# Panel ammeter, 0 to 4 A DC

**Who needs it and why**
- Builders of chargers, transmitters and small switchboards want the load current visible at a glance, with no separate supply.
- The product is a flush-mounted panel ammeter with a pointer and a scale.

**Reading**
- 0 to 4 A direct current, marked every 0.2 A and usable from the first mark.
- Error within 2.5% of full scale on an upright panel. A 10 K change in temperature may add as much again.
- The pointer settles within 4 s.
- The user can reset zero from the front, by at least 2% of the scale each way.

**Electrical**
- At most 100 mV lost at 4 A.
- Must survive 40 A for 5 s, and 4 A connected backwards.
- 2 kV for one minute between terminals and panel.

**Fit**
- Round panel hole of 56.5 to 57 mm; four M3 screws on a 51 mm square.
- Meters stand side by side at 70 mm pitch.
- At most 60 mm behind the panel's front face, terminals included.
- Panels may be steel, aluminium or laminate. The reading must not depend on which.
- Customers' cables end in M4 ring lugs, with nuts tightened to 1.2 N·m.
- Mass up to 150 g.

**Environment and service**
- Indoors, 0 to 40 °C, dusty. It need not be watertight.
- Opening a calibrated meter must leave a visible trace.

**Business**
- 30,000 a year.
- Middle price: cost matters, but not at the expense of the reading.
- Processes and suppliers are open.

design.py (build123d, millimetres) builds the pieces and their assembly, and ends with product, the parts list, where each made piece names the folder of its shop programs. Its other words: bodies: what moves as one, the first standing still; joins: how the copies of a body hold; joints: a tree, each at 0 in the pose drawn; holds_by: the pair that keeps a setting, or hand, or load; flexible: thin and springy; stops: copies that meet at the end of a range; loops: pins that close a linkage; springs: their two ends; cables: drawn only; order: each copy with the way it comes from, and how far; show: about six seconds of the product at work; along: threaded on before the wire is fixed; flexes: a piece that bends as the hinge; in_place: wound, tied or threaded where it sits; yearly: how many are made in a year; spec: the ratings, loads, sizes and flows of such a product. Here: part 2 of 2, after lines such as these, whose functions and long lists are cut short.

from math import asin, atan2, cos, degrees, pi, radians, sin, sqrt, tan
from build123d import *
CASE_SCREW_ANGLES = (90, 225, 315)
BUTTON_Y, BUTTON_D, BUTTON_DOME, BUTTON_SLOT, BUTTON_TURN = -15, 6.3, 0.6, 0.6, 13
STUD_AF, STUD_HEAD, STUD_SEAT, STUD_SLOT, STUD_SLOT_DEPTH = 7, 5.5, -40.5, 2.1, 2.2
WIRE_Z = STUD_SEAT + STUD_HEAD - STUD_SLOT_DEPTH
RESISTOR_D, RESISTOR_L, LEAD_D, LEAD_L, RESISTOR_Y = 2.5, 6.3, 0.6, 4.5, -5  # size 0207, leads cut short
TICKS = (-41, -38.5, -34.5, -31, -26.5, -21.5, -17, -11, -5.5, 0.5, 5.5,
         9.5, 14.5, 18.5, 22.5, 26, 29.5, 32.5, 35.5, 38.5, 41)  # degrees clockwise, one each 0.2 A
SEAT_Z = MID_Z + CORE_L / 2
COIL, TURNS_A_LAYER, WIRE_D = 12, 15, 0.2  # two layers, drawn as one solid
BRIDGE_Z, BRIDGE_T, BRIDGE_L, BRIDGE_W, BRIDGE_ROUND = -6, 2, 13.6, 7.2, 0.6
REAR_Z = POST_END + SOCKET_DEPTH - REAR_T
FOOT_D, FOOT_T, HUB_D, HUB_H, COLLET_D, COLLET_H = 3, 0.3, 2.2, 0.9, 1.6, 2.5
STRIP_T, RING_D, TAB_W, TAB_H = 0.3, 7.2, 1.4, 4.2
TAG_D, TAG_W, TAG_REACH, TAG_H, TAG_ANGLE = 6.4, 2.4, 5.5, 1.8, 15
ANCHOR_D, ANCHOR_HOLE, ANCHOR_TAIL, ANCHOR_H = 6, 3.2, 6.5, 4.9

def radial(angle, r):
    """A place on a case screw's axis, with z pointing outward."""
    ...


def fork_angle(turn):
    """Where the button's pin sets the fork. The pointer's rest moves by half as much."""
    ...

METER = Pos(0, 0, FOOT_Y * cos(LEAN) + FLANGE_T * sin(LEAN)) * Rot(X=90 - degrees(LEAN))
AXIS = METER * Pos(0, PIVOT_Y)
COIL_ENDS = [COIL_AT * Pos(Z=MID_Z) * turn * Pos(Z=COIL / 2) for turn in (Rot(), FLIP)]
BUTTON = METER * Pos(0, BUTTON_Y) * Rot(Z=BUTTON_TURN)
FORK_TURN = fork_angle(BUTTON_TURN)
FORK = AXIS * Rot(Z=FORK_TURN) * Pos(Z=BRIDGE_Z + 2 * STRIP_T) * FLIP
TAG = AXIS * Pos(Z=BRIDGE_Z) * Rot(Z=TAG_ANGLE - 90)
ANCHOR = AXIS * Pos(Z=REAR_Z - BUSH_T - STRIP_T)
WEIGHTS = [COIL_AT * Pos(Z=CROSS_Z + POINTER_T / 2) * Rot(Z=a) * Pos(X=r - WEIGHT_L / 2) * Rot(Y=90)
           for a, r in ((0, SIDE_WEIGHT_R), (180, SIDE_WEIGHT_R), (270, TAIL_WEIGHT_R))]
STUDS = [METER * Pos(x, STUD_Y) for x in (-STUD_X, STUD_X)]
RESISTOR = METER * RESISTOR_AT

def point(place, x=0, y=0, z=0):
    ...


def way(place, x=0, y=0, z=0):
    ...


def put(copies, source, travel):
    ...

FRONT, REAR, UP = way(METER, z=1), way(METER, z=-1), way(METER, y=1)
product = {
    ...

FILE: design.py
    # Plus stud, resistor, red lead, rear anchor, spring, winding, spring, fork, pigtail, tag, orange lead, minus stud.
    # All ends are soldered, and the orange lead is tacked to the yoke with cement
    "cables": [
        {"d": 0.9, "finish": "orange plastic", "through": [
            ["case", point(TAG, 0, TAG_REACH - 1, STRIP_T + 0.45), way(AXIS, y=-1)],
            ["case", point(AXIS, 7.6, -4.8, BRIDGE_Z - 1), way(AXIS, 1, -0.3, -1)],
            ["case", point(AXIS, 8.4, -4.5, SEAT_Z), REAR],
            ["case", point(AXIS, 9, -5, REAR_Z), REAR],
            ["case", point(STUDS[1], 0, -STUD_AF / 2, WIRE_Z + 0.45), UP]]},
        {"d": 0.9, "finish": "red plastic", "through": [
            ["case", point(RESISTOR, z=RESISTOR_L / 2 + LEAD_L), way(METER, 0.5, -0.3, 1)],
            ["case", point(ANCHOR, 0, 1 - ANCHOR_TAIL, -0.45), way(METER, x=1)]]},
        {"d": 0.1, "finish": "copper", "through": [
            ["fork", point(FORK, -1.5, -3.9), way(AXIS, 0.5, -0.3, 1)],
            ["case", point(TAG, 0.6, TAG_REACH, TAG_H - 0.4), way(AXIS, 0.7, 1, -0.3)]]},
        *[{"d": WIRE_D, "finish": "copper", "through": [
            ["coil", point(at, 1.4, 2.5), way(at, 0, -1, 0.5)], ["coil", point(at, 0.8, 1, FOOT_T), way(at, -1, -1)]]} for at in COIL_ENDS],
    ],

    "spec": {"size": [62, None, None], "grams": 110, "mates": [["Case-1", "holes 51"], ["Terminal stud-1", "M4"], ["Terminal stud-2", "M4"]]},
    "order": [
        # A jig holds the pivots on the coil's centre line, and the pointer in its plane, while the cement sets
        {"group": "coil", "steps": [
            {"put": ["Coil former-1"]}, {"put": ["Winding-1"], "in_place": "wound"},
            put("Pivot base-1", FRONT, 5), put("Pivot base-2", REAR, 5), put("Pivot-1", FRONT, 5), put("Pivot-2", REAR, 5),
            put("Pointer-1", FRONT, 8), put("Hairspring-1", FRONT, 8), put("Hairspring-2", REAR, 5)]},
        {"group": "movement", "steps": [
            {"put": ["Frame-1"]}, put("Jewel screw-1", FRONT, 8), put("Solder tag-1", FRONT, 8), put("Zero fork-1", FRONT, 10),
            put("Spring washer-1", FRONT, 8), put("Fork nut-1", FRONT, 8), put("@coil, Magnet-1", REAR, 30), put("Yoke-1", REAR, 25),
            put("Rear bridge-1", REAR, 10), put("Bridge screw-1, Bridge screw-2", REAR, 10),
            put("Insulating bush-1", REAR, 8), put("Rear anchor-1", REAR, 10),
            # The rear jewel is run in to the pivot, backed off by the end play, and locked. Then the springs are soldered and the coil is balanced
            put("Jewel screw-2", REAR, 8), put("Insulating washer-1", REAR, 8), put("Lock nut-1", REAR, 8),
            *[put(f"Balance weight-{k + 1}", way(at, z=1), 5) for k, at in enumerate(WEIGHTS)]]},
        {"group": "cover", "steps": [
            {"put": ["Case-1"]}, put("Glass-1", REAR, 50), put("Zero button-1", FRONT, 15), put("Button washer-1", REAR, 50),
            {"put": ["Button clip-1"], "path": [way(BUTTON, y=-5.5), way(BUTTON, z=-50)]}]},
        {"put": ["Base-1"]}, put("Insert-1, Insert-2", FRONT, 8),  # they come moulded into the base
        put("Case nut-1, Case nut-2, Case nut-3", FRONT, 10),
        put("Terminal stud-1, Terminal stud-2", FRONT, 30),
        put("Terminal washer-1, Terminal washer-2", REAR, 15), put("Terminal nut-1, Terminal nut-2", REAR, 15),
        put("Shunt-1", FRONT, 15), put("Series resistor-1", FRONT, 15),
        put("@movement", FRONT, 15), put("Mounting screw-1, Mounting screw-2", FRONT, 30),
        put("Dial-1", UP, 45), put("Pointer stop-1, Pointer stop-2", FRONT, 8), put("Dial screw-1, Dial screw-2", FRONT, 10),
        put("@cover", FRONT, 45), put("Seal cup-1", UP, 8),
        *[put(f"Case screw-{k + 1}", way(METER * radial(a, 0), z=1), 12) for k, a in enumerate(CASE_SCREW_ANGLES)],
        put("Terminal washer-3, Terminal washer-4", REAR, 15), put("Terminal nut-3, Terminal nut-4", REAR, 15),
    ],
    "show": [*[{"move": {"zero": turn, "pointer": (FORK_TURN - fork_angle(BUTTON_TURN + turn)) / 2}, "seconds": 0.6} for turn in (90, -110, 0)],
             *[{"move": {"pointer": TICKS[k] - TICKS[0]}, "seconds": 1.4} for k in (10, 20, 0)]],
}
